**Background**

Builders of welding cells supply small steelwork and vehicle-part shops that can't find enough welders. They need a floor-mounted six-axis robot arm for MIG/MAG welding, delivered with its wire feeder and torch. They order about 300 a year and have floor plates, servo cabinets and welding sources of their own, so the arm has to fit these.

**Goals**

- Reach 1455 mm from the base axis to the wrist centre.
- Carry 10 kg, with its centre of gravity up to 120 mm ahead of the tool face and 80 mm off its axis.
- Axis speeds from base to flange: 198, 198, 210, 330, 450 and 700°/s. The base turns ±170°.
- Bring the wire tip back to a point within ±0.1 mm.
- Weld at 300 A, 60% duty, with 1.2 mm wire. No welding current may pass through the arm's bearings.
- The wrist and the front 300 mm of the forearm must enter an opening 260 mm wide, with no cable loop beside them.
- After a full-speed overrun on any of the three main axes, only a cheap part may need changing.
- Joints are greased with the robot bolted down.

**Constraints**

- At most 190 kg with feeder and torch.
- Arm IP54, feeder IP23, among spatter and grinding dust.
- Floor plate: four M16 bolts on a 290 mm square, two 10 mm dowels 250 mm apart.
- Tool face: spigot 62 mm, eight M4 on a 56 mm circle, one 4 mm dowel.
- Torch connection: central Euro socket.
- Works cost at most EUR 10,000, without cabinet and welding source.
- The maker is a machine builder with machining and sheet-metal shops. It can't grind gear teeth, and tooling for the whole arm may cost at most EUR 80,000.

The designer's answer:

### What the payload asks of each joint

The worst static case is the arm stretched out level. The payload's centre then lies √((95 + 120)² + 80²) = 229 mm from the wrist centre, as the tool face is 95 mm out. With estimated link masses:

- J2: (27.8×0.30 + 25.5×0.69 + 9×0.41 + 11×1.08 + 4.5×1.33 + 10×1.52) × 9.81 = 615 N m, for lower arm, elbow, feeder, forearm, wrist and payload.
- J3: (11×0.47 + 4.5×0.72 + 10×0.91) × 9.81 = 172 N m. Elbow and feeder roughly balance each other.
- J5: 98 N × 0.229 m, plus 2 N m for the wrist itself, is 24.5 N m.
- J4: about 3 N m more, as the forearm's 11 kg lie some 30 mm off its axis: 28 N m.
- J6: 98 N × 0.08 m = 7.8 N m.

Reach comes from 160 mm of shoulder offset, a 615 mm lower arm, and a forearm 651 mm long and 195 mm above J3: 160 + 615 + √(651² + 195²) = 1455 mm.

### Where motors and cables go

| Choice | Taken | Alternative, and why it loses |
|---|---|---|
| J1 | Motor and reducer on the axis; cables roll round their pedestal in a 320 mm drum | Hollow reducer: nine cables have 650 mm² and need a 41 mm bore at half filling. The motor must then stand aside, with one more gear stage to pay for |
| Holding the arm up | Motor alone | Balancer: 615 N m is under the 740 N m available, so it only adds cost and mass |
| Torch cable | Through forearm, wrist and flange | Outside: the fork is 230 mm wide, which leaves 30 mm for a loop that must follow the flange |
| Wrist motors | Across the rear of the forearm, belts in the fork's beams | Behind the elbow: two more tubes of 2 mm wall with 1 mm gaps make the 40 mm guide tube 52 mm, against the J4 reducer's 42 mm bore |
| J6 | Belt, bevel pair and ring gear round a 35 mm bore | A third strain wave reducer, and a hollow one: the cost aim speaks against it |

### Torque and speed, axis by axis

| Axis | Drive | Static need | Continuous | Motor speed |
|---|---|---|---|---|
| J1 | 1.5 kW, cycloidal 121:1 | – | 730 N m | 3990 rpm |
| J2 | the same | 615 | 740 | 3990 |
| J3 | 0.85 kW, cycloidal 81:1 | 172 | 245 | 2840 |
| J4 | 400 W, belt 28:48, strain wave 50:1 | 28 | 35 | 4710 |
| J5 | 200 W, belt 32:40, strain wave 50:1 | 24.5 | 27 | 4690 |
| J6 | 100 W, 42.95:1 in all | 7.8 | 11 | 5010 |

J2 gets 7.2 × 121 × 0.85 = 740 N m; its reducer is rated 784. J1 is entered 10 N m lower, for the felt ring's friction. On J3 the reducer sets the limit, as the motor would give 372. J4's sealed reducer drags with 0.85 N m at its input, which leaves 49 N m; only 35 are counted, as the drag grows in the cold. J5 has only 2.5 N m to spare at rest and accelerates on its 73 N m peak.

J6's input shaft lies on the J5 axis, so J5 also turns J6's motor, five times as far. The controller must make that good. Both at full speed ask for 5390 rpm of the motor's 6000.

### Iron below, aluminium above

Lower arm, turret and base are ductile iron. From the elbow outward the castings are aluminium: iron would be 2.6 times as heavy, at J2's longest levers.

The lower arm is solid up to 128 mm over the J2 axis and hollow from there to 94 mm short of the J3 axis, with walls of about 7 mm. At the start of the hollow part J2's peak gives 1960 N m / 85 cm³ = 23 MPa.

| Pieces | Material | Process |
|---|---|---|
| Base, turret, lower arm | ductile iron | sand cast with cores, milled |
| Elbow, forearm, wrist body, covers | aluminium A356 | sand cast, milled |
| Wrist cap, torch mount | 6061 | milled; the torch bar is sawn |
| Connector box, feeder box | DC01, 2 mm | laser cut, bent |
| Motor plates | S235, 6 mm | laser cut, tapped |
| Trunnion, drive tube, tool flange | C45 | turned |
| Pinion shaft, ring gear | 42CrMo4 | turned, hobbed, hardened |
| Stop pins | 42CrMo4 | turned, tempered, ground |
| Gaskets | NBR | laser cut |

At 300 a year, ten sand patterns cost far less than dies; the tooling budget is still to be checked. Sand asks for about 1.1° of draft, 3 mm of stock on machined faces, and cores for the closed rooms. In the turret, both bores of each reducer seat are cut in one set-up with the reducer's bolt holes.

### Play at the wire tip

The last gears are spur, 15:82, module 0.8. The shop can't grind teeth, so the hardened pair is lapped together. An eccentric bush round the pinion shaft's front bearing then sets the mesh. Two set screws turn it from outside with the wrist closed, when the gears are at their true distance.

With 0.02 mm of play in each mesh, the flange has 0.02/32.8 + 0.02/16.5/5.5 = 0.00083 rad. The wire tip stands about 120 mm off the J6 axis, so this is 0.10 mm from side to side.

### Stops that bend first

Each main axis ends on a polyurethane sleeve over a steel pin. J2's peak torque puts 1960/0.118 = 16.6 kN on the 20 mm pin, 26.5 mm above its seat: 560 MPa against a yield of 900, which must be ordered, as the standard promises only 750 for 42CrMo4 over 16 mm thick. In an overrun of about 420 J the pin gives way at some 45 kN and bends about 9 mm. The lower arm then sees 45 kN × 0.118 m / 85 cm³ = 62 MPa, so the pin goes first. J1 with the arm stretched out brings 82 kg m² × 3.46²/2 = 490 J even without its rotor; how far its pin bends has yet to be worked out. J3 has two 14 mm pins, each sunk 44 mm into solid metal. At yield they press the aluminium with 190 MPa, about the yield of A356 in T6, so steel bushes must be designed in there.

### Keeping 300 A out of the bearings

A laminate cup, eight glass-epoxy bushes and a ceramic dowel part the torch from the tool flange. The cup is only squeezed. The feeder stands on four laminate spacers, and its screws have insulating washers.

### Cables and hoses

Power, signal, user, welding and gas lines roll in the drum, cross J2 in a free loop, run inside the lower arm and cross J3 in a second loop. A splitter under the elbow cover feeds the J3 to J6 motors. None of the flat plugs in the arm is over 16.4 mm thick, so harnesses are tested on the bench and threaded through 20 mm slots with their plugs on.

In the forearm's 37 mm guide tube a 22 mm PTFE liner separates the 18 mm torch cable from two 7 mm motor leads.

### Bought parts

Motors, reducers, belts, motor pulleys, bevel pair, bearings, seals, feed drive, shock sensor, Euro socket and connectors are bought. J1 and J2 use the same type of motor and reducer.

### Assembly and service

1. Bolt both large reducers into the turret. Clamp the harness in the drum and under the turret, set the turret on the base, and bolt the carrier from below.
2. Fit the lower arm, then the elbow, built up aside. Its J4 motor is bedded on the motor plate, and the plate on its seat, in flange sealant; the belt is tightened before that sets.
3. Fit the forearm, then wrist body, J5 reducer, gears and flange; set the mesh.
4. Fit wrist motors and belts, thread the harnesses on through the arm, close the covers.
5. Add feeder and torch; set the encoders at the gauge holes across each joint.

J1's grease goes in at two ports in the turret and leaves by a tube to the connector lid. J2, J3 and the wrist gears have plugs that are reached from outside. The J4 and J5 reducers are sealed.

### Check against the brief

| Target | Verdict |
|---|---|
| Reach 1455 mm | Met to the nearest millimetre: 1454.6 |
| 10 kg at the stated offset | Met at rest, but not shown on J5: its 24.5 of 27 N m rest on estimates and leave out the torch cable's bending. To be measured; if it falls short, J4's 400 W motor has the same outline |
| Axis speeds | Met in motor speed on J4 to J6, at most 5390 of 6000 rpm; open on J3, whose 0.85 kW motor is rated at 1500 rpm and must have 2840 in its data sheet; missed on J1 and J2, as the 4500 rpm of their 1.5 kW motors is only assumed: many of that size end at 3000, which gives 149°/s. The torque left there is to be tested. Both axes must get a motor with 4500 rpm in its data sheet, or 81:1 reducers at 2670 rpm with a longer, heavier motor of 740/(81 × 0.85) = 10.7 N m, whose room on the turret and servo stage in the buyers' cabinets have to be worked out |
| Base ±170° | Met: the stop touches at 171° each way |
| ±0.1 mm at the wire tip | To be tested; J6's play alone takes half |
| 300 A at 60% | To be tested for heating; rolls and tip suit 1.2 mm wire |
| No current in the bearings | Missed until the welding cable is split, as it could wear through in the drum; feeder and torch are insulated, which is to be tested under dust and spatter |
| 260 mm opening | Met: 230 mm over the covers, cable inside |
| Overrun costs a cheap part | Not shown on J3 until its pins stand in steel bushes; the rest is to be tested: pin and sleeve are meant to give way, but lugs and reducers feel the shock too |
| Greasing in place | Met on J1 to J3 and J6 through the ports above; J4 and J5 can't be refilled, so the maker must be asked for their reducers' grease life |
| 190 kg | To be weighed: 166 kg, but a link-by-link estimate gives 178, and heavier J1 and J2 motors would add to it |
| Arm IP54, feeder IP23 | Missed until the four 6.6 mm drains in the drum's floor, which are open to dust, get plugs; the rest is to be tested. The weak places are J1's felt ring, the J4 motor plate's seat, which has flange sealant and no gasket, and the feeder's vents. The sealant is renewed under the plate whenever its belt is tightened |
| Floor plate, tool face, Euro socket | Met: 18 mm holes on a 290 mm square, 10 mm dowel holes 250 mm apart; spigot 62 mm, eight M4 on 56 mm, one 4 mm dowel hole; socket in the feeder |
| Buyers' cabinets and welding sources | Open: six 220 V servo stages, RS-485 encoders, base plugs and 24 V for the feeder must be agreed with the buyers, whose data aren't in yet |
| EUR 10,000; EUR 80,000 tooling | Not costed. Served by the shared J1/J2 drive, the plain J1 reducer, J6's gear train and sand castings |

The 13 mm power cable bends on about 41 mm at J3. That is tight, and its life is to be tested. At 3.2 diameters, where moving cables want 7.5 or more, its earth core and insulation can break and leave 220 V on the elbow. In the drum it rolls on 59 mm, beside the 10 mm signal cable and the 13.5 mm welding cable, which could wear through and put current on the bearings. All three must be split into cables of at most 59/7.5 = 7.9 mm, with bends of 59 mm at J3 too; their room in drum and clamps has to be worked out, and the loop at J3 will stand out further. The torch cable bears only one turn each way at J6.

### Tight cables, unproven J1 to J3 speed

The model that follows still has the three thick cables on these bends, and the J1 to J3 drives as first chosen. It lacks the steel bushes at J3's stop pins and the plugs in the drum's drains. All this holds up its release.

design.py (build123d, millimetres) builds the pieces and their assembly, and ends with product, the parts list, where each made piece names the folder of its shop programs. Its other words: bodies: what moves as one, the first standing still; joins: how the copies of a body hold; joints: a tree, each at 0 in the pose drawn; after: joints that move first; holds_by: the pair that keeps a setting, or hand, or load; couples: gears, screws, belts and cables; cables: drawn only; order: each copy with the way it comes from, and how far; show: about six seconds of the product at work; stands: false if it is held, hung or bolted down; mounted: what a wall, door or bench holds; yearly: how many are made in a year; spec: the ratings, loads, sizes and flows of such a product; drives: what moves each axis; tools: tool points with their payload. Part 1 of 6:

FILE: design.py
import functools
import math
from typing import NamedTuple

from build123d import *


# ---------------------------------------------------------------- axes
SHOULDER_OUT, SHOULDER_UP = 160, 440
ARM_LENGTH, ELBOW_UP, FOREARM_LENGTH, FLANGE_OUT = 615, 195, 651, 95
RAISED, WRIST_BENT = 10, 11
J1_RANGE, J2_RANGE, J3_RANGE = (-170, 170), (-92, 153), (-100, 75)  # J2 and J3 count forward and down

WORLD = Location()
SHOULDER = Pos(-SHOULDER_OUT, 0, SHOULDER_UP)
ELBOW = SHOULDER * Pos(0, 0, ARM_LENGTH) * Rot(0, RAISED, 0)
FOREARM = ELBOW * Pos(-FOREARM_LENGTH, 0, ELBOW_UP)  # its origin is the wrist centre
WRIST = FOREARM * Rot(0, -WRIST_BENT, 0)

# ---------------------------------------------------------------- shop sizes
DRAFT, STOCK, LEAD_IN, BLEND = math.tan(math.radians(1.1)), 3, 0.5, 4
GASKET = 0.85  # 1 mm NBR, as it is squeezed
SLIP, TIGHT = 0.04, 0.01  # what a spigot has under its bore, and a journal over its bearing's bore
PITCH = {3: 0.5, 4: 0.7, 5: 0.8, 6: 1, 8: 1.25, 10: 1.5}
TAP_DRILL = {3: 2.5, 4: 3.3, 5: 4.2, 6: 5, 8: 6.8, 10: 8.5}
CLEARANCE = {3: 3.4, 4: 4.5, 5: 5.5, 6: 6.6, 8: 9, 10: 11}
CAP_HEAD = {3: (5.5, 2.5), 4: (7, 3), 5: (8.5, 4), 6: (10, 5), 8: (13, 6), 10: (16, 8)}  # across, key
BUTTON_HEAD = {3: (5.7, 1.65, 2), 4: (7.6, 2.2, 2.5)}  # across, high, key
DRILL_POINT = 0.3  # of the diameter
X, Y, Z = Vector(1, 0, 0), Vector(0, 1, 0), Vector(0, 0, 1)
ALONG = {"x": X, "y": Y, "z": Z}


# ---------------------------------------------------------------- sketches
def point(axis, at, u, v):
    return Vector({"x": (at, u, v), "y": (u, at, v), "z": (u, v, at)}[axis])


def across(axis, at):
    """The sketch plane square to an axis; it has the two other coordinates, in the order x, y, z."""
    return Plane(point(axis, at, 0, 0), x_dir=Y if axis == "x" else X, z_dir=-Y if axis == "y" else ALONG[axis])


def frame(origin, z, x):
    return Plane(origin, x_dir=x, z_dir=z).location


def polar(radius, angle, centre=(0, 0)):
    return centre[0] + radius * math.cos(math.radians(angle)), centre[1] + radius * math.sin(math.radians(angle))


def bolt_circle(pcd, count, start=0, centre=(0, 0)):
    return [polar(pcd / 2, start + 360 * k / count, centre) for k in range(count)]


def grid(wide, high, centre=(0, 0)):
    return [(centre[0] + a * wide / 2, centre[1] + b * high / 2) for a, b in ((-1, -1), (1, -1), (1, 1), (-1, 1))]


def corners(*points):
    """A shape from its corners (u, v, radius), anticlockwise. A shape is a list of circles with a belt drawn round them; a hollow corner has a negative radius."""
    shape = []
    for before, (u, v, *radius), after in zip((points[-1], *points), points, (*points[1:], points[0])):
        a, b = ((Vector(p[0], p[1]) - Vector(u, v)).normalized() for p in (before, after))
        r = radius[0] if radius else 0
        centre = Vector(u, v) + (a + b) * (r / abs(a.cross(b).Z) if r else 0)
        shape.append((centre.X, centre.Y, r if a.cross(b).Z < 0 else -r))
    return shape


def rect(u0, v0, u1, v1, r=0):
    return corners((u0, v0, r), (u1, v0, r), (u1, v1, r), (u0, v1, r))


def disc(d, centre=(0, 0)):
    return [(*centre, d / 2)]


def inset(shape, by):
    return [(u, v, r - by) for u, v, r in shape]


def swung(shape, angle, centre=(0, 0)):
    """A shape that is drawn along +u, turned to this angle and set on the centre."""
    return [(*polar(v, angle + 90, polar(u, angle, centre)), r) for u, v, r in shape]


def tangents(shape):
    """The straight runs of a shape: start, end and heading of each."""
    runs = []
    for (u0, v0, r0), (u1, v1, r1) in zip(shape, (*shape[1:], shape[0])):
        heading = math.degrees(math.atan2(v1 - v0, u1 - u0) - math.asin((r1 - r0) / math.hypot(u1 - u0, v1 - v0)))
        runs.append((polar(r0, heading - 90, (u0, v0)), polar(r1, heading - 90, (u1, v1)), heading))
    return runs


def sketch(shape):
    if len(shape) == 1:
        return Face(Wire.make_circle(shape[0][2], Plane((*shape[0][:2], 0))))
    edges, runs = [], tangents(shape)
    for (u, v, r), (_, arrive, before), (leave, end, after) in zip(shape, (runs[-1], *runs), runs):
        if abs(r) > 1e-6:
            turn = (after - before) % 360 - 360 * (r < 0)
            edges.append(Edge.make_three_point_arc(arrive, polar(r, before + turn / 2 - 90, (u, v)), leave))
        edges.append(Edge.make_line(leave, end))
    return Face(Wire(edges))


def chamfered(profile):
    """A turned profile of (diameter, z, chamfer) as plain (radius, z) points."""
    points, out = [Vector(d / 2, z) for d, z, *_ in profile], []
    for k, (_, _, *size) in enumerate(profile):
        ways = [(points[n % len(points)] - points[k]).normalized() * size[0] for n in (k - 1, k + 1)] if size else [Vector()]
        out += [((points[k] + way).X, (points[k] + way).Y) for way in ways]
    return out


def ring(bore, outside, z0, z1, edge=0):
    """The profile of a plain ring, or of a disc if it has no bore."""
    broken = (edge,) if edge else ()
    return [(bore, z0), (outside, z0, *broken), (outside, z1, *broken), (bore, z1)]


def involute(module, teeth, shift, backlash):
    """One flank from root to tip: radius, and angle from the tooth's middle in degrees."""
    pressure, pitch = math.radians(20), module * teeth / 2
    base, root, tip = pitch * math.cos(pressure), pitch - module * (1.25 - shift), pitch + module * (1 + shift)
    half = (math.pi * module / 2 + 2 * shift * module * math.tan(pressure) - backlash) / (2 * pitch) + math.tan(pressure) - pressure
    rolled = [(r, math.acos(min(base / r, 1))) for r in (root + (tip - root) * k / 4 for k in range(5))]
    return [(r, math.degrees(half - math.tan(a) + a)) for r, a in rolled]


def gear_sketch(module, teeth, shift, backlash):
    flank, edges = involute(module, teeth, shift, backlash), []
    for middle in (360 * k / teeth for k in range(teeth)):
        up, down = [polar(r, middle - a) for r, a in flank], [polar(r, middle + a) for r, a in flank[::-1]]
        edges += [Edge.make_spline([Vector(p) for p in up]), Edge.make_three_point_arc(up[-1], polar(flank[-1][0], middle), down[0])]
        edges += [Edge.make_spline([Vector(p) for p in down]), Edge.make_line(down[-1], polar(flank[0][0], middle + 360 / teeth - flank[0][1]))]
    return Face(Wire(edges))


# ---------------------------------------------------------------- features
def pad(shape, axis, start, end, mode=Mode.ADD):
    extrude(across(axis, start) * sketch(shape), end - start, dir=ALONG[axis], mode=mode)


def drafted(shape, axis, start, end, parting=0, true_at=None, rounds=(0, 0), slope=DRAFT, mode=Mode.ADD):
    """A pad that narrows away from the parting (a pocket, with a negative slope), with its end edges rounded."""
    levels = [start, *([parting] if min(start, end) < parting < max(start, end) else []), end]
    true_at = min(levels, key=lambda h: abs(h - parting)) if true_at is None else true_at
    with BuildPart() as feature:
        loft([across(axis, h) * sketch(inset(shape, slope * (abs(h - parting) - abs(true_at - parting)))) for h in levels], ruled=True)
        for level, radius in zip((start, end), rounds):
            if radius:
                fillet(min(feature.faces().filter_by(GeomType.PLANE), key=lambda f: abs(f.center().dot(ALONG[axis]) - level)).edges(), radius)
    add(feature.part, mode=mode)


def blend(body, radius, *points):
    """Fillets the creases of a casting that run past these points."""
    fillet([min(body.edges(), key=lambda edge: edge.distance_to(p)) for p in points], radius)


def spun(shape, at=(0, 0, 0), along=Z, mode=Mode.ADD):
    """A shape of (radius, height) revolved about an axis."""
    axis = Plane(at, z_dir=along)
    revolve(Plane(at, x_dir=axis.x_dir, z_dir=-axis.y_dir) * sketch(shape), Axis(at, along), mode=mode)


def turned(profile, at=(0, 0, 0), along=Z, mode=Mode.ADD):
    spun([(r, z, 0) for r, z in chamfered(profile)], at, along, mode)


class Holes(NamedTuple):
    """Like holes. Their spots lie on the face that a head bears on; sink is a counterbore (across, high) over that face."""

    spots: list
    into: Vector
    d: float
    depth: float
    kind: str = "through"  # or blind, blind reamed, tap, tap through, ream, ream through
    sink: tuple = ()
    onward: float = 0  # a port is drilled on so far past its thread

    def then(self, gap, d, depth, kind="tap"):
        """The holes that these lead into."""
        return Holes([p + self.into * gap for p in self.spots], self.into, d, depth, kind)

    def placed(self, location):
        return self._replace(spots=[(location * Pos(p)).position for p in self.spots], into=(location * Pos(self.into)).position - location.position)

    def drilled(self):
        """The drill's diameter, and how deep it goes at that diameter."""
        if self.kind.startswith("tap"):
            return TAP_DRILL[self.d], self.depth + (self.onward or 3 * PITCH[self.d] * (self.kind == "tap"))
        return (round(self.d - (0.2 if self.d < 13 else 0.5), 1), self.depth + (self.kind == "ream")) if self.kind.startswith("ream") else (self.d, self.depth)

    def threads(self):
        return [{"male": False, "d": self.d, "pitch": PITCH[self.d], "from": list(p), "to": list(p + self.into * self.depth)} for p in self.spots]

    def solids(self):
        drill, deep = self.drilled()
        top = [(0, -self.sink[1]), (self.sink[0], -self.sink[1]), (self.sink[0], 0), (self.d, 0)] if self.sink else [(0, -0.5), (self.d, -0.5)]
        step = [(self.d, self.depth), (drill, self.depth)] if self.kind in ("tap", "ream") else []
        end = [(self.d, self.depth + 0.5), (0, self.depth + 0.5)] if "through" in self.kind else [(drill, deep), (0, deep + DRILL_POINT * drill)]
        with BuildPart() as hole:
            turned(top + step + end)
        return [Plane(p, z_dir=self.into) * hole.part for p in self.spots]


def holes(axis, at, way, spots, d, depth, kind="through", sink=()):
    return Holes([point(axis, at, *p) for p in spots], ALONG[axis] * way, d, depth, kind, sink)


def zero_hole(at, into):
    """One of the two that line up across a joint at its zero, where a gauge with two pins goes in and the encoder is mastered.."""
    return Holes([Vector(at)], Vector(into), 4, 4, "blind reamed")


class Seat(NamedTuple):
    """A stepped bore: steps of (diameter, depth), each with a lead-in. face is a spot face (across, high) over it; cast is the hole that the blank has."""

    at: Vector
    into: Vector
    steps: list
    face: tuple = ()
    cast: float = 0

    def solids(self):
        profile, level = ([(0, -self.face[1]), (self.face[0], -self.face[1]), (self.face[0], 0)] if self.face else [(0, 0)]), 0
        for d, depth in self.steps:
            profile += [(d + 2 * LEAD_IN, level), (d, level + LEAD_IN), (d, depth)]
            level = depth
        with BuildPart() as bore:
            turned([*profile, (0, level)], self.at, self.into)
        return [bore.part]


class Flat(NamedTuple):
    """A milled level, with all that stood over it inside the shape. It is open if a cutter may run out past the shape."""

    axis: str
    at: float
    way: int
    shape: list
    high: float
    open: bool = True

    @property
    def into(self):
        return ALONG[self.axis] * self.way

    def solids(self):
        with BuildPart() as room:
            pad(self.shape, self.axis, self.at, self.at - self.way * self.high)
        return [room.part]


def cut(*features):
    for feature in features:
        add(feature.solids(), mode=Mode.SUBTRACT)


def panel(plane, shape, thickness):
    """A flat of sheet; the plane is its underside."""
    extrude(plane * sketch(shape), thickness, dir=plane.z_dir)
    return plane


def fold(parent, a, b, length, thickness, angle=90, ears=0, shape=None):
    """A flange on the edge a-b of a panel that lies to its left, bent with an inside radius of one thickness. Gives its plane: u runs from b to a, v outward."""
    start, end = parent.from_local_coords((*b, 0)), parent.from_local_coords((*a, 0))
    width, edge = (end - start).length, Plane(start, x_dir=end - start, z_dir=parent.z_dir)
    hinge = Axis(start + parent.z_dir * (2 * thickness if angle > 0 else -thickness), edge.x_dir * math.copysign(1, angle))
    revolve(Plane(start, x_dir=edge.x_dir, z_dir=-edge.y_dir) * sketch(rect(0, 0, width, thickness)), hinge, abs(angle))
    x, z = (v.rotate(Axis((0, 0, 0), hinge.direction), abs(angle)) for v in (edge.x_dir, edge.z_dir))
    bent = Plane(hinge.position - z * (2 * thickness if angle > 0 else -thickness), x_dir=x, z_dir=z)
    return panel(bent, shape or rect(-ears, 0, width + ears, length), thickness)


# ---------------------------------------------------------------- motors
class Motor(NamedTuple):
    """A servo motor: its face is z = 0, the shaft points up and the sockets stand on +x."""

    name: str
    side: float
    body: float
    cap: float
    cap_d: float
    flange: float
    pilot: float
    spigot: float
    pcd: float
    bolt: int
    shaft: float
    reach: float
    socket: float
    grams: int
    terminal: float = 0  # the height of the boxes under its sockets

    def bolts(self):
        return holes("z", -self.flange, 1, bolt_circle(self.pcd, 4, 45), CLEARANCE[self.bolt], self.flange)


SERVO = "AC servo motor {}, 24 V brake, 23-bit multi-turn encoder".format
LARGE_MOTOR = Motor(SERVO("130 frame 220 V 1.5 kW 7.2 Nm"), 130, 150, 34, 112, 12, 110, 6, 145, 8, 22, 55, 86, 8000)
ELBOW_MOTOR = Motor(SERVO("130 frame 220 V 0.85 kW 5.4 Nm"), 126, 174, 42, 82, 12, 110, 6, 145, 8, 22, 55, 92, 7000, 12)
FOREARM_MOTOR = Motor(SERVO("60 frame 220 V 400 W 1.27 Nm"), 60, 100, 38, 58, 6.5, 50, 3, 70, 5, 14, 30, 88, 1700)
WRIST_MOTOR = FOREARM_MOTOR._replace(name=SERVO("60 frame 220 V 200 W 0.64 Nm"), grams=1400)
HAND_MOTOR = Motor(SERVO("40 frame 220 V 100 W 0.32 Nm"), 40, 86, 26, 39, 5.5, 30, 2.5, 46, 4, 8, 25, 76, 600)
SOCKET_D, SOCKET_HIGH, PLUG_D, PLUG_HIGH, PLUG_TAIL = 23, 12, 28, 44, 18  # M23 x 1 circular connectors
TERMINAL_BOXES = (54, 60), (48, 41)  # under the power and the encoder socket: wide, long
SHAFT_KEY = 6, 2.5, 40  # of the large motors: wide, proud, long; the small ones have plain shafts


class Plug(NamedTuple):
    """A flat, keyed, latching right-angle plug inside the arm."""

    name: str
    lead: float
    contacts: tuple  # groups of (count, pitch), with a wall between groups

    def insert(self):
        """The socket's outline, with a cut corner as its key; it is as wide as two rows of the largest contacts need."""
        field = 2 * self.contacts[0][1]
        long = sum(math.ceil(count / (field // pitch)) * pitch + 2 for count, pitch in self.contacts) + 1
        rear, half = -PLUG_WALL - long, max(field + 3, self.lead + 1) / 2
        return corners((rear, -half), (-PLUG_WALL - 2, -half), (-PLUG_WALL, 2 - half), (-PLUG_WALL, half), (rear, half))


# Each lead has a plug of its own. None is over 16.4 thick, so each harness is made up and tested first, and then threaded with its plugs on:
# through the 76 x 20 slot in the turret's hood, or through the 46 x 20 window in the forearm and the guide tube.
CONTACT_AMPS = {5.7: 23, 4.2: 13, 3: 5}  # by pitch
PLUG_WALL, PLUG_DEEP, LEAD_UP, PLUG_BARB = 1, 10, 22, (0.5, 4, 4)  # the barb: proud, wide, and the height of its catch
POWER_PLUG = Plug("Power trunk plug", 13, ((4, 5.7), (10, 4.2), (6, 3)))  # J3's phases and earth; those of J4 to J6; four brakes and two returns
SIGNAL_PLUG = Plug("Signal trunk plug", 10, ((16, 3),))  # four RS-485 pairs, 5 V, backup and screens
J3_PLUG = Plug("J3 power plug", 9, ((4, 5.7), (2, 3)))  # phases and earth; brake
ENCODER_PLUG = Plug("J3 encoder plug", 7, ((8, 3),))
HYBRID_PLUG = Plug("Hybrid plug", 7, ((4, 4.2), (2, 3), (8, 3)))  # phases and earth; brake; the encoder, in a screen of its own


# ---------------------------------------------------------------- cycloidal reducers
class Cycloid(NamedTuple):
    """A two-stage cycloidal reducer: the flange's seat is z = 0, the motor lies below and the output above."""

    name: str
    ratio: int
    size: float  # of its inside, against the large one
    outside: float
    pilot: float
    pcd: float
    bolt: int
    back: float
    flange: float
    output: float
    carrier: float
    carrier_pcd: float
    carrier_bolt: int
    motor: float
    grams: int

    def bolts(self):
        return holes("z", self.flange, -1, bolt_circle(self.pcd, 16, 11.25), CLEARANCE[self.bolt], self.flange)

    def carrier_taps(self):
        spots = [polar(self.carrier_pcd / 2, post + side) for post in (60, 180, 300) for side in (-26, 0, 26)]
        return holes("z", self.output, -1, spots, self.carrier_bolt, 2 * self.carrier_bolt, "tap")

    def dowel(self):
        return holes("z", self.output, -1, [(self.carrier_pcd / 2, 0)], 6, 8, "ream")


LARGE_CYCLOID = Cycloid("cycloidal reducer size 80, 121:1, 784 Nm", 121, 1, 189, 160, 175, 8, 24, 20, 50, 135, 100, 10, 45, 9300)
SMALL_CYCLOID = Cycloid("cycloidal reducer size 25, 81:1, 245 Nm", 81, 0.7, 133, 113, 123, 5, 20, 16, 42, 94, 68, 8, 88, 3800)
CARRIER_RECESS, RING_PINS, CRANK_RADIUS, THROW = 4, 40, 35, 1.2
J1_SEAT, J2_SEAT, J3_SEAT = 235, 50, 68
J1_GEAR = frame((0, 0, J1_SEAT), -Z, -Y)
J2_GEAR = frame((0, J2_SEAT, 0), Y, X)  # from the shoulder
J3_GEAR = frame((0, J3_SEAT, 0), Y, -Z)  # from the elbow
J1_MOTOR, J2_MOTOR, J3_MOTOR = (at * Pos(0, 0, -gear.motor) for at, gear in ((J1_GEAR, LARGE_CYCLOID), (J2_GEAR, LARGE_CYCLOID), (J3_GEAR, SMALL_CYCLOID)))
GREASE_PLUG, LUG_WIDE = 10, 20
MOTOR_LEADS, WRIST_LEAD, TORCH_CABLE = (J3_PLUG.lead, ENCODER_PLUG.lead), HYBRID_PLUG.lead, 18  # a large motor has a power and an encoder lead; a small one, one lead for both


class Stop(NamedTuple):
    """A pin of tough, tempered steel in a polyurethane sleeve.."""

    name: str
    d: int
    sunk: int
    proud: int
    buffer: int

    def pin(self):
        return ring(0, self.d + 0.03, 0, self.sunk + self.proud, 1)

    def post(self, axis, at, spots, face):
        return holes(axis, at, -1, spots, self.d, self.sunk, "ream", (face, STOCK + 1))


# and the pin then yields at about 45 kN and bends some 9 without breaking; it is renewed afterwards.
LARGE_STOP = Stop("Stop", 20, 40, 36, 36)
# J3's peak torque bends the small pin with 600 MPa, 26.5 over its seat. In an overrun at full speed (150 J with payload and rotor) it yields at 15.5 kN and bends some 8;
# its socket, 44 deep in solid metal, is then pressed with 190 MPa at the mouth and pulled with about 50.
SMALL_STOP = Stop("J3 stop", 14, 45, 34, 24)


def carrier_joint(gear, at, grip, sunk):
    """What a link needs to sit on a reducer's carrier: recess, bolt holes, dowel hole and grease hole."""
    taps, way = gear.carrier_taps(), gear.carrier_taps().placed(at).into
    bolts = taps.then(-grip, CLEARANCE[taps.d], grip, "through")._replace(sink=(CAP_HEAD[taps.d][0] + 1.5, sunk))
    dowel = gear.dowel()._replace(into=Z)
    grease = holes("z", gear.output + grip, -1, [(0, 0)], GREASE_PLUG, grip, "tap through", (14, sunk))
    recess = Seat((at * Pos(0, 0, gear.output - CARRIER_RECESS)).position, -way, [(gear.carrier, CARRIER_RECESS)])
    return recess, bolts.placed(at), dowel.placed(at), grease.placed(at)


def case_taps(gear, at):
    return gear.bolts().then(gear.flange, gear.bolt, 18).placed(at)


def motor_taps(motor, at, depth, kind="tap through"):
    return motor.bolts().then(motor.flange, motor.bolt, depth, kind).placed(at)


# ---------------------------------------------------------------- base
FOOT, FOOT_THICK, FOOT_HOLES, FOOT_PAD, FOOT_RELIEF = 340, 28, 290, 62, 4
DRUM_D, DRUM_WALL, DRUM_TOP, DRUM_FLOOR = 320, 9, 172, 18
PEDESTAL_D, PEDESTAL_WALL = 150, 10
FELT_RING, FELT = (DRUM_D - 2 * DRUM_WALL, DRUM_D - 4), 3
PEDESTAL_TOP = J1_SEAT - LARGE_CYCLOID.output + CARRIER_RECESS
DUCT_END, DUCT_WIDE, DUCT_TOP, DUCT_WALL = 240, 176, 126, 14
J1_BUFFER, J1_POST, STOP_BOSS = (180, 0), 152, 44
J1_RECESS, J1_BOLTS, J1_DOWEL, J1_GREASE = carrier_joint(LARGE_CYCLOID, J1_GEAR, 14, STOCK + 1)
J1_POST_HOLE = LARGE_STOP.post("z", J1_POST, [J1_BUFFER], LARGE_STOP.buffer + 2)
DUCT_MOUTH = rect(-DUCT_WIDE / 2 + DUCT_WALL + 2, DRUM_FLOOR + 4, DUCT_WIDE / 2 - DUCT_WALL - 2, DUCT_TOP - 10, 10)
BOX_SCREWS, EARTH_SCREW = grid(DUCT_WIDE - DUCT_WALL - 2, 84, (0, 66)), (-62, 106)  # the earth lug lies on a bare boss in the mouth
BOX_TAPS = holes("x", DUCT_END, -1, [*BOX_SCREWS, EARTH_SCREW], 6, 12, "tap")
DRUM_RIM = Flat("z", DRUM_TOP, -1, disc(DRUM_D + 10), STOCK + 1)  # only the wall is faced, for the felt that seals J1
BASE_DRAINS = holes("z", FOOT_RELIEF, 1, bolt_circle(236, 4, 45), CLEARANCE[6], DRUM_FLOOR - FOOT_RELIEF)  # the casting is clamped through them
# The harness rolls in the drum between a clamp on the floor and one under the turret
LOOP_FLOOR, LOOP_ROOF, LOOP_LEVEL = -75, (-135, -45), 190  # the angles of the clamps, and the height of the turret's pads
LOOP_CLAMP, LOOP_RADII, LOOP_LAYERS = (84, 146, 16, 52), (93, 110.5, 119.5, 138), (14, 27, 41)  # from and to a radius, wide, high; the cables' places in it
LOOP_BOLTS = holes("z", LOOP_CLAMP[3], -1, [(103, 0), (128, 0)], CLEARANCE[5], LOOP_CLAMP[3])
LOOP_PLACES = [Pos(0, 0, DRUM_FLOOR) * Rot(0, 0, LOOP_FLOOR), *(Pos(0, 0, LOOP_LEVEL) * Rot(0, 0, angle) * Rot(180, 0, 0) for angle in LOOP_ROOF)]
FLOOR_TAPS = holes("z", FOOT_RELIEF, 1, [polar(p.X, LOOP_FLOOR) for p in LOOP_BOLTS.spots], 5, DRUM_FLOOR - FOOT_RELIEF, "tap through")
GREASE_TUBE, GREASE_WAY = 8, holes("x", PEDESTAL_D / 2 + 2.5, -1, [(0, 80)], 14, PEDESTAL_WALL + 3)  # J1's old grease leaves by a tube to the connector lid
BASE_ZERO = zero_hole((0, DRUM_D / 2 - 1, DRUM_TOP - 10), -Y)
BASE_CUTS = [
    Flat("z", 0, 1, rect(-FOOT / 2 - 2, -FOOT / 2 - 2, FOOT / 2 + 2, FOOT / 2 + 2), STOCK + 1),
    holes("z", 0, 1, [(0, -125), (0, 125)], 10, 10, "ream"),  # dowels to the floor plate
    J1_BOLTS,
    J1_GREASE,
    J1_RECESS._replace(face=(PEDESTAL_D + 4, STOCK + 1)),
    J1_DOWEL,
    holes("z", FOOT_THICK - 2, -1, grid(FOOT_HOLES, FOOT_HOLES), 18, FOOT_THICK - 2, sink=(34, 3)),
    J1_POST_HOLE,
    Flat("x", DUCT_END, -1, rect(-DUCT_WIDE / 2 - 2, 0, DUCT_WIDE / 2 + 2, DUCT_TOP + 2), STOCK + 3),
    BOX_TAPS,
    BASE_DRAINS,
    FLOOR_TAPS,
    GREASE_WAY,
    BASE_ZERO,
]


@functools.cache
def base_skin():
    drum, pedestal, lean = DRUM_D / 2, PEDESTAL_D / 2, DRAFT * (DRUM_TOP - FOOT_THICK)
    with BuildPart() as skin:
        drafted(rect(-FOOT / 2, -FOOT / 2, FOOT / 2, FOOT / 2, 25), "z", FOOT_RELIEF, FOOT_THICK, FOOT_RELIEF, rounds=(0, 3))
        for u, v in grid(FOOT - FOOT_PAD, FOOT - FOOT_PAD):
            drafted(rect(u - FOOT_PAD / 2, v - FOOT_PAD / 2, u + FOOT_PAD / 2, v + FOOT_PAD / 2, 25), "z", -STOCK, FOOT_RELIEF, FOOT_RELIEF)
        for v in (-125, 125):
            drafted(disc(30, (0, v)), "z", -STOCK, FOOT_RELIEF, FOOT_RELIEF)
        spun(corners((0, FOOT_THICK - 1), (drum + 6, FOOT_THICK - 1), (drum + 6, FOOT_THICK), (drum + lean / 2, FOOT_THICK, 4), (drum - lean / 2, DRUM_TOP + STOCK, 2), (0, DRUM_TOP + STOCK)))
        drafted(rect(100, -DUCT_WIDE / 2, DUCT_END + STOCK + 2, DUCT_WIDE / 2, 5), "z", FOOT_RELIEF, DUCT_TOP, FOOT_RELIEF, rounds=(0, 3))
        drafted([(drum - 6, 0, STOP_BOSS / 2), (*J1_BUFFER, STOP_BOSS / 2)], "z", DUCT_TOP - 1, J1_POST + STOCK, FOOT_RELIEF)
        blend(skin, BLEND, *((135, side * DUCT_WIDE / 2, 77) for side in (-1, 1)), *((0, side * 140, FOOT_RELIEF) for side in (-1, 1)))
        # the room in which the harness rolls, round the pedestal of the J1 reducer
        inner = drum - DRUM_WALL
        spun(corners((0, PEDESTAL_TOP + STOCK + 5), (0, DRUM_FLOOR), (inner - lean, DRUM_FLOOR, 8), (inner, PEDESTAL_TOP + STOCK + 5)), mode=Mode.SUBTRACT)
        spun(corners((0, DRUM_FLOOR - 1), (pedestal + 14, DRUM_FLOOR - 1), (pedestal + 14, DRUM_FLOOR), (pedestal + 3.5, DRUM_FLOOR, 8), (pedestal, PEDESTAL_TOP + STOCK), (0, PEDESTAL_TOP + STOCK)))
    return skin.part


@functools.cache
def base_rooms():
    """The cored rooms: under the pedestal, and the cable duct.."""
    under, roof = PEDESTAL_D / 2 - PEDESTAL_WALL, J1_BOLTS.spots[0].Z - STOCK
    with BuildPart() as pedestal:
        spun(corners((0, -30), (under + 2.5, -30), (under + 3.5, FOOT_RELIEF), (under, roof, 5), (0, roof)))
    with BuildPart() as duct:
        pad(DUCT_MOUTH, "x", 115, DUCT_END + 45)
        pad(disc(STOP_BOSS - 6, J1_BUFFER), "z", J1_POST - LARGE_STOP.sunk - 12, DUCT_TOP, Mode.SUBTRACT)
        pad([(*EARTH_SCREW, 9), (EARTH_SCREW[0] - 10, EARTH_SCREW[1] + 10, 14)], "x", DUCT_END - 22, DUCT_END + STOCK, Mode.SUBTRACT)
    return pedestal.part, duct.part


def make_base():
    with BuildPart() as base:
        add(base_skin())
        add(base_rooms(), mode=Mode.SUBTRACT)
        cut(*BASE_CUTS)
        turned(ring(DRUM_D - 40, DRUM_D + 10, DRUM_RIM.at, DRUM_RIM.at + DRUM_RIM.high), mode=Mode.SUBTRACT)
    return base.part


def make_felt_ring():
    """Stuck on the drum's rim."""
    with BuildPart() as felt:
        turned(ring(*FELT_RING, 0, FELT))
    return felt.part


# ---------------------------------------------------------------- turret
SKIRT, DECK, DECK_WALL, HOUSING_D = DRUM_TOP + 2, 231, 8, 208
J1_FACE, J2_FACE = J1_SEAT + LARGE_CYCLOID.motor, J2_SEAT - LARGE_CYCLOID.motor
J2_CENTRE, CHEEK_D, CHEEK_NEAR, CHEEK_BACK, BOWL_D = (-SHOULDER_OUT, SHOULDER_UP), 194, -37, -66.5, 176
POST = [(-243, 402, 8), (-214, 205, 8), (-120, 205, 8), (-70, 226, 8), (-70, 368, 8), (-150, 368, 6)]  # the cheek's post, from the side
POST_FAR, POST_FLARE = 56, Plane((-240, -38, 385), z_dir=(0.172, 1, -0.036))
POST_INSIDE = J2_SEAT - 10  # the far wall carries the cheek, and stays whole behind the reducer's spot face
WINDOW = rect(-290, 288, -205, 384, 5), -27, 38
EYE, EYE_HOLE = [(-174, 522, 8), (-80, 485, 13), (-88, 546, 22)], [(-128, 528, 5), (-91, 500, 9), (-89, 545, 9)]
JUNCTION, JUNCTION_FACE, JUNCTION_BACK = (-50, 225, 24, 330), -142, -70
JUNCTION_CENTRE = ((JUNCTION[0] + JUNCTION[2]) / 2, 282)
HOOD, HOOD_NECK, HOOD_WIDE = (165, 190, 224, 268), (96, 222, 190, 266), 60
ENTRY = (158, 250)  # where the arm's harness leaves the hood
MOTOR_PAD = rect(-66, -66, 66, 66, 33)
STOP_RADIUS, STOP_LEVEL, STOP_AHEAD, J2_POST = 118, 84, 16.5, 70  # the buffer stands so many degrees past the lug's middle at the end of the range
J2_BUFFER = polar(STOP_RADIUS, 90 + J2_RANGE[1] + STOP_AHEAD, J2_CENTRE)
J2_POST_HOLE = LARGE_STOP.post("y", J2_POST, [J2_BUFFER], STOP_BOSS + 4)
JUNCTION_SCREWS = [(JUNCTION_CENTRE[0] + u, JUNCTION_CENTRE[1] + v) for u, v in ((-31, 0), (31, 0), (0, -42), (0, 42))]
JUNCTION_TAPS = holes("y", JUNCTION_FACE, 1, JUNCTION_SCREWS, 4, 10, "tap")
JUNCTION_MOUTH = rect(JUNCTION[0] + 12, DECK + 16, JUNCTION[2] - 12, JUNCTION[3] - 13, 6)
ENTRY_TAPS = holes("y", HOOD_WIDE, -1, [(ENTRY[0] + side * 48, ENTRY[1]) for side in (-1, 1)], 5, 12, "tap")
ROOF_WAY, ROOF_WAY_D, ROOF_LEADS = (-9, -106), 42, [(9, 9), (9, -9), (-9, 9), (-9, -9)]  # cored wide enough for the motor plugs, and shut by a split bush
ROOF_PLACE = frame((*ROOF_WAY, JUNCTION[3] + DRAFT * (ROOF_WAY[1] - JUNCTION_FACE)), (0, -DRAFT, 1), X)
LOOP_PADS = [Flat("z", LOOP_LEVEL, 1, swung([(104, 0, 15), (135, 0, 15)], angle), STOCK + 1, False) for angle in LOOP_ROOF]
LOOP_TAPS = holes("z", LOOP_LEVEL, 1, [polar(p.X, angle) for angle in LOOP_ROOF for p in LOOP_BOLTS.spots], 5, 10, "tap")
PORT_ANGLE, BEHIND_REDUCER = 67.5, LARGE_CYCLOID.back + 1  # the grease ports of J1 pass between two case bolts, and end in the motor's bore
TURRET_PORTS = [Holes([Vector(*polar(HOUSING_D / 2, a), J1_SEAT + BEHIND_REDUCER)], -Vector(*polar(1, a)), GREASE_PLUG, 13, "tap", onward=37) for a in (PORT_ANGLE, -PORT_ANGLE)]
BOWL_PORT = holes("y", J2_FACE, 1, [polar(73, 90, J2_CENTRE)], GREASE_PLUG, 13, "tap")._replace(onward=J2_SEAT - BEHIND_REDUCER - J2_FACE - 12)
CHEEK_FLAT = Flat("x", CHEEK_BACK, -1, rect(CHEEK_NEAR - 5, SHOULDER_UP - 40, J2_SEAT + 5, SHOULDER_UP + 40), 6)  # milled, to clear the J1 motor
ZERO_ANGLE = 45
TURRET_ZEROS = [zero_hole((0, DRUM_D / 2, SKIRT + 10), -Y), zero_hole(point("y", 35, *polar(CHEEK_D / 2 - 0.6, ZERO_ANGLE, J2_CENTRE)), -point("y", 0, *polar(1, ZERO_ANGLE)))]  # J1, J2
J1_BACK_FACE = Flat("z", J1_FACE, -1, inset(MOTOR_PAD, -2), 6, False)
TURRET_CUTS = [
    Flat("z", SKIRT, 1, rect(-190, -165, 165, 165), STOCK + 3),
    Seat(Vector(0, 0, J1_SEAT), Z, [(LARGE_CYCLOID.pilot, BEHIND_REDUCER), (LARGE_MOTOR.pilot, LARGE_CYCLOID.motor + 6)], (LARGE_CYCLOID.outside + 3, 20), 100),
    case_taps(LARGE_CYCLOID, J1_GEAR),
    motor_taps(LARGE_MOTOR, J1_MOTOR, 12, "tap"),
    Seat(point("y", J2_SEAT, *J2_CENTRE), -Y, [(LARGE_CYCLOID.pilot, BEHIND_REDUCER), (LARGE_MOTOR.pilot, LARGE_CYCLOID.motor + STOCK + 3)], (CHEEK_D + 1, J2_POST + STOCK + 1 - J2_SEAT), 100),
    case_taps(LARGE_CYCLOID, SHOULDER * J2_GEAR),
    J2_POST_HOLE,
    Flat("y", HOOD_WIDE, -1, rect(HOOD_NECK[0] - 6, DECK + 3.5, HOOD[2] + 6, HOOD[3] + 6, 10), STOCK + 1, False),
    Flat("y", HOOD_WIDE - 14, -1, rect(ENTRY[0] - 38, ENTRY[1] - 10, ENTRY[0] + 38, ENTRY[1] + 10, 9), 14, False),
    ENTRY_TAPS,
    Seat(point("y", J2_FACE, *J2_CENTRE), Y, [(LARGE_MOTOR.pilot, 8)], (173, J2_FACE + 4), 100),
    motor_taps(LARGE_MOTOR, SHOULDER * J2_MOTOR, 12, "tap"),
    Flat("y", JUNCTION_FACE, 1, rect(JUNCTION[0] - 10, DECK + 2, JUNCTION[2] + 10, JUNCTION[3] + 10, 10), STOCK + 1, False),
    JUNCTION_TAPS,
]


@functools.cache
def turret_post():
    with BuildPart() as post:
        drafted(corners(*POST), "y", -90, POST_FAR, rounds=(0, 2.5))
        split(bisect_by=POST_FLARE)
        blend(post, 6, (-228, -43, 300))
    return post.part


@functools.cache
def turret_skin():
    rim, housing = DRUM_D / 2, HOUSING_D / 2
    with BuildPart() as eye:
        drafted(EYE, "y", -8, 8, rounds=(4, 4))
        drafted(EYE_HOLE, "y", -9, 9, slope=-8 * DRAFT, mode=Mode.SUBTRACT)
    with BuildPart() as skin:
        spun(corners((0, SKIRT - STOCK), (rim, SKIRT - STOCK), (rim, DECK, 4), (housing, DECK + 4, 5), (housing, J1_FACE - 9, 6), (0, J1_FACE - 1)))
        with BuildPart(mode=Mode.PRIVATE) as motor_pad:
            pad(MOTOR_PAD, "z", J1_FACE - 12, J1_FACE + 6)
            drafted(rect(-80, J1_FACE - 20, 80, J1_FACE + 4, 3), "y", -70, 70, mode=Mode.INTERSECT)
        add(motor_pad.part)
        add(turret_post())
        drafted(disc(CHEEK_D, J2_CENTRE), "y", CHEEK_NEAR, J2_SEAT + STOCK, rounds=(3, 0))
        add(eye.part)
        drafted(disc(STOP_BOSS, J2_BUFFER), "y", POST_FAR - 1, J2_POST + STOCK, true_at=J2_POST + STOCK)
        drafted(rect(-190, SKIRT - STOCK, -150, 210, 3), "y", -LUG_WIDE / 2, LUG_WIDE / 2)
        drafted(rect(*JUNCTION, 4), "y", JUNCTION_BACK, JUNCTION_FACE - STOCK, true_at=JUNCTION_FACE)
        drafted(rect(JUNCTION[0] + 2, JUNCTION[1], JUNCTION[2] - 2, JUNCTION[3] - 2, 4), "y", JUNCTION_BACK + 0.5, JUNCTION_BACK - 1)
        for end, back in ((JUNCTION[0] + 6, JUNCTION_BACK), (POST[4][0] - 1, JUNCTION_BACK + 15)):  # the web from the post to the junction block
            drafted(rect(POST[4][0] - 9, JUNCTION[1], end, JUNCTION[3] - 2, 3), "y", back, JUNCTION_BACK - 8, true_at=JUNCTION_BACK)
        drafted(rect(HOOD[0] - 20, *HOOD[1:3], DECK - 4, 6), "y", -HOOD_WIDE + 6, HOOD_WIDE - 6)
        drafted(rect(*HOOD, 5), "y", -HOOD_WIDE, HOOD_WIDE + STOCK, rounds=(3, 0))
        drafted(rect(*HOOD_NECK, 5), "y", -25, HOOD_WIDE + STOCK, rounds=(3, 0))
        drafted(disc(BOWL_D, J2_CENTRE), "y", 0, -95, slope=-DRAFT, rounds=(3, 0), mode=Mode.SUBTRACT)
        drafted(disc(100, J2_CENTRE), "y", -5, J2_SEAT + 10, slope=-DRAFT, mode=Mode.SUBTRACT)
        drafted(disc(152, J2_CENTRE), "y", J2_SEAT - 22, J2_SEAT + 10, slope=-DRAFT, rounds=(3, 0), mode=Mode.SUBTRACT)
        blend(skin, BLEND, (-114, -65, DECK + 2), (JUNCTION[0], -120, DECK + 2), (JUNCTION[2], -125, DECK + 2))
        blend(skin, BLEND, (HOOD[0], 32, HOOD_NECK[3]))
    return skin.part


@functools.cache
def turret_rooms():
    """The cored rooms: under the deck with the hood and the junction block, and behind the window."""
    inner, housing, roof = DRUM_D / 2 - DECK_WALL, HOUSING_D / 2, DECK - DECK_WALL
    with BuildPart() as under:
        spun(corners((0, SKIRT - 40), (inner, SKIRT - 40), (inner, roof, 6), (93, roof + 4, 2), (93, J1_SEAT - STOCK, 2), (77, J1_SEAT - STOCK), (77, J1_SEAT + 22, 3), (52, J1_SEAT + 22), (52, J1_FACE + 30), (0, J1_FACE + 30)))
        for angle in LOOP_ROOF:
            pad(swung([(108, 0, 10), (inner, 0, 10)], angle), "z", LOOP_LEVEL - STOCK, DECK, Mode.SUBTRACT)
        pad(rect(housing + 12, -18, HOOD[0] + 10, HOOD_WIDE - 10, 6), "z", roof - 20, HOOD_NECK[3] - 8)
        pad(rect(HOOD[0] + 8, -HOOD_WIDE + 8, HOOD[2] - 24, HOOD_WIDE - 10, 6), "z", HOOD[1] + 9, HOOD_NECK[3] - 8)
        pad(rect(JUNCTION[0] + 12, JUNCTION_FACE + 8, JUNCTION[2] - 12, -housing, 6), "z", roof - 20, DECK + 25)
        pad(JUNCTION_MOUTH, "y", -housing, JUNCTION_FACE - 30)
        pad(rect(JUNCTION[0] + 8, J1_FACE + 2, JUNCTION[2] - 8, JUNCTION[3] - 8, 6), "y", JUNCTION_BACK - 8, JUNCTION_FACE + 9)
        pad(rect(JUNCTION[0] + 9, DECK + 16, JUNCTION[2] - 9, J1_FACE + 10, 6), "y", -housing, JUNCTION_FACE + 16)
        pad(disc(ROOF_WAY_D, ROOF_WAY), "z", JUNCTION[3] - 10, JUNCTION[3] + 8)
    with BuildPart() as post:
        pad(corners((-232, 385, 4), (-210, DECK + 6, 8), (-79, DECK + 6, 8), (-79, 385, 4)), "y", -80, POST_INSIDE)
        split(bisect_by=POST_FLARE.offset(8))
        drafted(WINDOW[0], "y", *WINDOW[1:])
        pad(disc(CHEEK_D - 1, J2_CENTRE), "y", -90, 90, Mode.SUBTRACT)
        drafted(disc(62, J2_BUFFER), "y", POST_FAR, J2_POST - LARGE_STOP.sunk - 11, POST_FAR, slope=0.3, mode=Mode.SUBTRACT)
        pad(disc(HOUSING_D - 1), "z", DECK, J1_FACE - 3, Mode.SUBTRACT)
    return under.part, post.part


def make_turret():
    with BuildPart() as turret:
        add(turret_skin())
        add(turret_rooms(), mode=Mode.SUBTRACT)
        cut(*TURRET_CUTS, J1_BACK_FACE, CHEEK_FLAT, *LOOP_PADS, LOOP_TAPS, *TURRET_PORTS, BOWL_PORT, *TURRET_ZEROS)
    return turret.part


# ---------------------------------------------------------------- lower arm, from the shoulder
# At even steps from shoulder to elbow: the front, the rear and the outer face.
ARM_ROWS = [(-66, 66, 131), (-60, 94, 140), (-51, 105, 153), (-43, 106, 160), (-40, 103, 161), (-40, 99, 161), (-41, 96, 161), (-45, 93, 161), (-53, 88, 157), (-62, 77, 146), (-56, 56, 135)]
ARM_INNER, ARM_PARTING, ARM_WALL, ARM_EDGE = 110, 122, 7, 9
ARM_ROOT = 128  # the arm is solid up to here, where it is thinnest and bent most
ARM_HEAD = ARM_LENGTH - 94  # it is solid again from here, short of the upper boss's spot face
LOW_BOSS, TOP_BOSS = (180, J2_SEAT + LARGE_CYCLOID.output - CARRIER_RECESS, 135), (152, J3_SEAT + SMALL_CYCLOID.output - CARRIER_RECESS, 140)  # across, inner face, outer face
ARM_WINDOWS = [[(14, 100, 38), (31, 180, 34)], [(10, 520, 38), (24, 445, 34)]]  # the harness goes in and out here
CLAMP_PITCH, CLAMP_PLACES = 84, ((4, 68), (3, ARM_LENGTH - 52))
J3_STOP_RADIUS, J2_LUG = 100, rect(STOP_RADIUS - 18, -12, STOP_RADIUS + 18, 12, 4)
J2_LUGS = 90, 90 + J2_RANGE[1] - J2_RANGE[0] + 2 * STOP_AHEAD - 360  # their angles
ARM_PADS, ARM_PAD = [(31, 238), (28, 386)], (56, 16, 165)  # on the outer face: wide, high, level
ARM_ZEROS = [zero_hole(point("y", 103, *polar(LOW_BOSS[0] / 2 - 0.3, ZERO_ANGLE)), -point("y", 0, *polar(1, ZERO_ANGLE))), zero_hole((0, 113, ARM_LENGTH + TOP_BOSS[0] / 2), -Z)]  # J2, J3
J2_RECESS, J2_BOLTS, J2_DOWEL, J2_GREASE = carrier_joint(LARGE_CYCLOID, J2_GEAR, 14, 22)
J3_RECESS, J3_BOLTS, J3_DOWEL, J3_GREASE = carrier_joint(SMALL_CYCLOID, Pos(0, 0, ARM_LENGTH) * J3_GEAR, 12, 19)
CLAMP_TAPS = [holes("y", boss[2], -1, [(u + side * CLAMP_PITCH / 2, v) for side in (-1, 1)], 5, 10, "tap") for boss, (u, v) in zip((LOW_BOSS, TOP_BOSS), CLAMP_PLACES)]
# The casting is clamped on the mill through a hole in each lug
LUG_HOLES = holes("y", STOP_LEVEL + 3, 1, [*(polar(STOP_RADIUS, angle) for angle in J2_LUGS), (0, ARM_LENGTH - J3_STOP_RADIUS)], CLEARANCE[6], LOW_BOSS[2] - STOP_LEVEL - 3)
ARM_CUTS = [
    J2_RECESS._replace(face=(LOW_BOSS[0] + 2, STOCK + 1)),
    J2_DOWEL,
    J3_RECESS._replace(face=(TOP_BOSS[0] + 2, STOCK + 1)),
    J3_DOWEL,
    Seat(Vector(0, LOW_BOSS[2], 0), -Y, [], (LOW_BOSS[0] + 14, 20)),
    J2_BOLTS,
    J2_GREASE,
    Seat(Vector(0, TOP_BOSS[2], ARM_LENGTH), -Y, [], (TOP_BOSS[0] + 14, 20)),
    J3_BOLTS,
    J3_GREASE,
    *CLAMP_TAPS,
]


def arm_section(row, wall):
    front, rear, outer = ARM_ROWS[row]
    front, rear, inner, outer, r = front + wall * 1.1, rear - wall * 1.1, ARM_INNER + wall, outer - wall, ARM_EDGE - wall * 0.75
    low, high = 3 * DRAFT * (ARM_PARTING - inner), 3 * DRAFT * (outer - ARM_PARTING)
    shape = corners((front + low, inner, r), (rear - low, inner, r), (rear, ARM_PARTING), (rear - high, outer, r * 0.9), (front + high, outer, r * 0.9), (front, ARM_PARTING))
    return across("z", ARM_LENGTH * row / (len(ARM_ROWS) - 1)) * sketch(shape)


@functools.cache
def arm_skin():
    with BuildPart() as skin:
        loft([arm_section(row, 0) for row in range(len(ARM_ROWS))])
        for (d, inner, outer), height in ((LOW_BOSS, 0), (TOP_BOSS, ARM_LENGTH)):
            drafted(disc(d, (0, height)), "y", inner - STOCK, outer + STOCK, ARM_PARTING, rounds=(2, 8))
        # the lugs that meet the buffers of J2 and J3
        j3_lug = rect(-LUG_WIDE / 2, ARM_LENGTH - J3_STOP_RADIUS - 12, LUG_WIDE / 2, ARM_LENGTH - J3_STOP_RADIUS + 12, 4)
        for lug in (*(swung(J2_LUG, angle) for angle in J2_LUGS), j3_lug):
            drafted(lug, "y", STOP_LEVEL + 3, ARM_INNER + 2, ARM_PARTING, STOP_LEVEL + 3, (2, 0))
        drafted(swung([(70, 0, 32), (STOP_RADIUS + 2, 0, 26)], J2_LUGS[1]), "y", ARM_INNER - 2, ARM_PARTING + 8, ARM_PARTING, rounds=(2, 3))
        for spot in ARM_PADS:
            drafted(corners(*((*corner, 4) for corner in grid(*ARM_PAD[:2], spot))), "y", ARM_PAD[2] - 10, ARM_PAD[2], ARM_PARTING, rounds=(0, 2))
        blend(skin, BLEND, (12, ARM_INNER, STOP_RADIUS + 4), (-LUG_WIDE / 2, ARM_INNER, ARM_LENGTH - J3_STOP_RADIUS))
        blend(skin, BLEND, point("y", ARM_PARTING + 8, *polar(LOW_BOSS[0] / 2, J2_LUGS[1])))
        blend(skin, BLEND, point("y", ARM_INNER - 2, *polar(STOP_RADIUS + 18, J2_LUGS[1])))
    return skin.part


@functools.cache
def arm_room():
    with BuildPart() as room:
        loft([arm_section(row, ARM_WALL) for row in range(1, len(ARM_ROWS) - 1)])
        pad(rect(-100, ARM_ROOT, 130, ARM_HEAD), "y", 100, 170, Mode.INTERSECT)
        for window, boss in zip(ARM_WINDOWS, (LOW_BOSS, TOP_BOSS)):
            drafted(window, "y", boss[2] - 1, 190, ARM_PARTING)
    return room.part


def make_lower_arm():
    with BuildPart() as arm:
        add(arm_skin())
        add(arm_room(), mode=Mode.SUBTRACT)
        cut(*ARM_CUTS, LUG_HOLES, *ARM_ZEROS)
    return arm.part


# ---------------------------------------------------------------- elbow, from the J3 axis
J4_AXIS, BARREL_D, BARREL_FRONT = (0, ELBOW_UP), 144, -259
J4_OUTPUT, J4_CASE, J4_OUTSIDE, J4_PCD = -265, (15, 60), 126, 116  # the hollow strain wave reducer
J4_GEAR = frame((J4_OUTPUT, 0, ELBOW_UP), X, Z)
J4_MOTOR_AT, MOTOR_PLATE = (-109, ELBOW_UP), 6
BELT_FRONT, BELT_FLOOR, BELT_REAR, BELT_COVER_TOP = -98, -90, -62, -43
BARREL_TAPER, BELT_RADIUS = -138, 60
BELT_HOUSING = [(*J4_AXIS, BELT_RADIUS), (-124, ELBOW_UP + 26, 24), (-124, ELBOW_UP - 26, 24)]
BELT_SCREWS = [polar(BELT_RADIUS - 8, a, J4_AXIS) for a in (-100, -35, 35, 100)] + [(-141, ELBOW_UP + side * 26) for side in (-1, 1)] + [(-68, ELBOW_UP + side * 46) for side in (-1, 1)]
BARREL = corners((0, BARREL_FRONT - 6), (BARREL_D / 2, BARREL_FRONT - 6), (BARREL_D / 2, BARREL_TAPER, 40), (BELT_RADIUS - 4, BELT_FRONT + 2), (0, BELT_FRONT + 2))
J4_MOTOR = frame((BELT_FRONT - MOTOR_PLATE, *J4_MOTOR_AT), X, Z)
J4_BEARING, J4_BEARING_AT = (50, 65, 7), -101
J4_BEARING_SEAT = J4_BEARING[1] - 2 * TIGHT
J3_FACE, STRUT_NEAR, STRUT_FAR, SHELF_LEVEL = J3_SEAT - SMALL_CYCLOID.motor, -35, 54, 95
STRUT = [(-244, 140, 4), (-94, -80, 20), (46, -80, 30), (152, 62, 10), (152, SHELF_LEVEL + STOCK, 4), (80, SHELF_LEVEL + STOCK, 4), (62, 75, 8), (-88, 75, 14), (-116, 108, 14), (-108, 140, 4)]
STRUT_RIB = [(-242, 139, 4), (-93, -79, 20), (34, -79, 4), (34, -69, 4), (-70, -69, 6), (-70, 70, 4), (-90, 73, 10), (-117, 106, 14), (-110, 139, 4)]
# Under each stop pin the strut is cored out to a deck, which is 44 thick with the pin's ear: in front by a way between two pockets, at the rear from behind the motor.
STOP_DECK, STRUT_WAY = 24, [(-140, 42, 12), (-88, -40, 12), (-90, 48, 10)]
STRUT_POCKETS = [  # outline, floor and mouth
    (corners((-193, 86, 9), (-153, 28, 10), (-84, 38, 8), (-96, 62, 10), (-114, 86, 10)), -25, STRUT_FAR),
    ([(-82, -49, 13), (-74, -57, 13)], -8, STRUT_FAR),
    ([(85, 4, 9), (124, 58, 13), (85, 58, 9)], STOP_DECK, J3_FACE - STOCK),
]
PORT, PORT_D, PORT_BOSS = (-140, 68), 28, 54

LOBE, LOBE_D, LOBE_FACE, LOBE_FLOOR, LOBE_TOP = (-168, 180), 168, 128, 48, 150
SPLITTER_SEAT, SPLITTER_D, SPLITTER_HIGH = 75, 124, 11
SPLITTER_FEET = [polar(48, angle, LOBE) for angle in (104, 240)]
SPLITTER_BOLTS = holes("y", SPLITTER_SEAT + SPLITTER_HIGH, -1, SPLITTER_FEET, CLEARANCE[4], SPLITTER_HIGH)
LOBE_SCREWS = bolt_circle(LOBE_D - 22, 5, 190, LOBE)
J3_STOP_ANGLES, STOP_EAR = (270 - J3_RANGE[1] - 14, 270 - J3_RANGE[0] + 14), [(J3_STOP_RADIUS, 0, 22), (55, 0, 26)]  # each pin stands in a low ear of the reducer's seat
J3_BUFFERS = [polar(J3_STOP_RADIUS, angle) for angle in J3_STOP_ANGLES]
J3_POST_HOLES = SMALL_STOP.post("y", J3_SEAT, J3_BUFFERS, 32)
J4_CASE_BOLTS = holes("z", J4_CASE[0], 1, bolt_circle(J4_PCD, 12, 15), CLEARANCE[5], J4_CASE[1] - J4_CASE[0])
J4_PLATE_BOLTS = holes("x", BELT_FRONT - MOTOR_PLATE, 1, grid(36, 76, J4_MOTOR_AT), CLEARANCE[5], MOTOR_PLATE)
BELT_COVER_BOLTS = holes("x", BELT_REAR + 8, -1, BELT_SCREWS, CLEARANCE[4], 8, sink=(8, 12))
LOBE_COVER_BOLTS = holes("y", LOBE_FACE + 8, -1, LOBE_SCREWS, CLEARANCE[4], 8, sink=(8, 15))
SHELF_BOLTS = holes("z", SHELF_LEVEL + 4, -1, grid(44, 52, (118, 15)), CLEARANCE[8], 4)
# Each way out of the lobe: its angle, and its plugs on the splitter, with how far out and aside each stands. The leads are laid into notches in the rim, in split grommets.
LOBE_WAYS = {
    "power": (-80, [(POWER_PLUG, 61, 0)]),
    "signal": (-44, [(SIGNAL_PLUG, 61, 0)]),
    "J3": (-8, [(ENCODER_PLUG, 54, -8.5), (J3_PLUG, 54, 6)]),
    "wrist": (28, [(HYBRID_PLUG, -18, -11), (HYBRID_PLUG, -18, 3.75)]),
    "J4": (64, [(HYBRID_PLUG, 61, 0)]),
}
NOTCH, NOTCH_WALL, GROMMET_LIP, TRUNK_SLEEVE = 20, (73.5, 82), 2.5, (19, 16, 18)  # the lips lie at these radii; the sleeve: across at root and end, long
LEAD_LEVEL = LOBE_FACE - NOTCH / 2
LOBE_NOTCHES = [Flat("y", LOBE_FACE - NOTCH, -1, swung(rect(NOTCH_WALL[0] - 3, -NOTCH / 2, NOTCH_WALL[1] + 3, NOTCH / 2), angle, LOBE), NOTCH + 1) for angle, _ in LOBE_WAYS.values()]
# The J4 motor's lead runs outside, through two clips on top of the barrel; the J3 motor's leads go round the strut in a third.
CLIP_LEVEL, CLIP_SPOTS = ELBOW_UP + BARREL_D / 2 + 16, [(-122, 0), (-174, 0)]
CLIP_FACE = Flat("z", CLIP_LEVEL, -1, rect(CLIP_SPOTS[1][0] - 18, -18, CLIP_SPOTS[0][0] + 18, 18, 9), STOCK, False)
CLIP_BOLTS = holes("z", 1.6, -1, [(0, 0)], CLEARANCE[5], 1.6)
CLIP_TAPS = holes("z", CLIP_LEVEL, -1, CLIP_SPOTS, 5, 10, "tap")
STRUT_SLOPE = Vector(STRUT[3][0] - STRUT[2][0], 0, STRUT[3][1] - STRUT[2][1]).normalized()
STRUT_CLIP = Plane(point("y", 0, *STRUT[2][:2]) + STRUT_SLOPE * 135, x_dir=Y - Y.cross(STRUT_SLOPE) * DRAFT, z_dir=Y.cross(STRUT_SLOPE) + Y * DRAFT).location * Pos(12, 0, 0)
STRUT_TAP = holes("z", 0, -1, [(0, 0)], 5, 13, "tap through").placed(STRUT_CLIP)
ELBOW_ZEROS = [zero_hole((0, 61, 71), -Z), zero_hole((BARREL_FRONT + 9, 0, ELBOW_UP + BARREL_D / 2), -Z)]  # J3, J4
ELBOW_DRAIN = holes("z", -80, 1, [(0, 22)], GREASE_PLUG, 32, "tap through")
J4_PLATE_FACE = Flat("x", BELT_FRONT, 1, rect(-150, ELBOW_UP - 58, -75, ELBOW_UP + 58), 8, False)
ELBOW_CUTS = [
    Seat(Vector(BARREL_FRONT, *J4_AXIS), X, [(J4_OUTSIDE, J4_OUTPUT + J4_CASE[1] - BARREL_FRONT)], (BARREL_D + 2, STOCK + 3), 96),
    J4_CASE_BOLTS.then(J4_CASE_BOLTS.depth, 5, 12).placed(J4_GEAR),
    Flat("x", BELT_REAR, -1, inset(BELT_HOUSING, -2), STOCK + 3),
    Seat(Vector(BELT_FLOOR, *J4_AXIS), -X, [(J4_BEARING_SEAT, BELT_FLOOR - J4_BEARING_AT), (60, 23)], (80, 2), 52),
    Seat(Vector(BELT_FLOOR, *J4_MOTOR_AT), -X, [(56, 15)], (60, 2)),
    J4_PLATE_BOLTS.then(MOTOR_PLATE + 9, 5, 9, "tap through")._replace(into=-X),
    BELT_COVER_BOLTS.then(8, 4, 10),
    Seat(Vector(0, J3_SEAT, 0), -Y, [(SMALL_CYCLOID.pilot, SMALL_CYCLOID.back + 1), (ELBOW_MOTOR.pilot, SMALL_CYCLOID.motor + STOCK + 1)], (146, STOCK + 1), 96),
    case_taps(SMALL_CYCLOID, J3_GEAR),
    J3_POST_HOLES,
    Flat("y", LOBE_FACE, -1, disc(LOBE_D + 2, LOBE), STOCK + 1),
    LOBE_COVER_BOLTS.then(8, 4, 10),
    Seat(point("y", SPLITTER_SEAT, *LOBE), -Y, [], (SPLITTER_D + 2, STOCK)),
    SPLITTER_BOLTS.then(SPLITTER_HIGH, 4, 10),
    Flat("y", J3_FACE, 1, rect(-68, -67, 72, 80, 10), 16, False),
    Seat(Vector(0, J3_FACE, 0), Y, [(ELBOW_MOTOR.pilot, 8)], (), 96),
    motor_taps(ELBOW_MOTOR, J3_MOTOR, 16, "tap"),
    Seat(point("y", STRUT_NEAR - 3, *PORT), Y, [(PORT_D, 16)], (PORT_BOSS + 2, STOCK + 1)),
    Flat("z", SHELF_LEVEL, -1, rect(74, -40, 160, 60, 10), STOCK + 1, False),
    SHELF_BOLTS.then(4, 8, 15),
]


@functools.cache
def elbow_barrel():
    with BuildPart() as barrel:
        spun(BARREL, (0, *J4_AXIS), X)
        pad(BELT_HOUSING, "x", BELT_FRONT - 8, BELT_REAR + 6)
        drafted(rect(BARREL_FRONT - 4, 0, BELT_REAR + 5, 300, 5), "y", -160, 160, mode=Mode.INTERSECT)
        with BuildPart(mode=Mode.PRIVATE) as lean:
            drafted(rect(BELT_FRONT - 30, 0, BELT_FRONT - 6, 300, 5), "y", -160, 160, slope=-DRAFT)
            spun(BARREL, (0, *J4_AXIS), X, Mode.SUBTRACT)
        add(lean.part, mode=Mode.SUBTRACT)
    return barrel.part
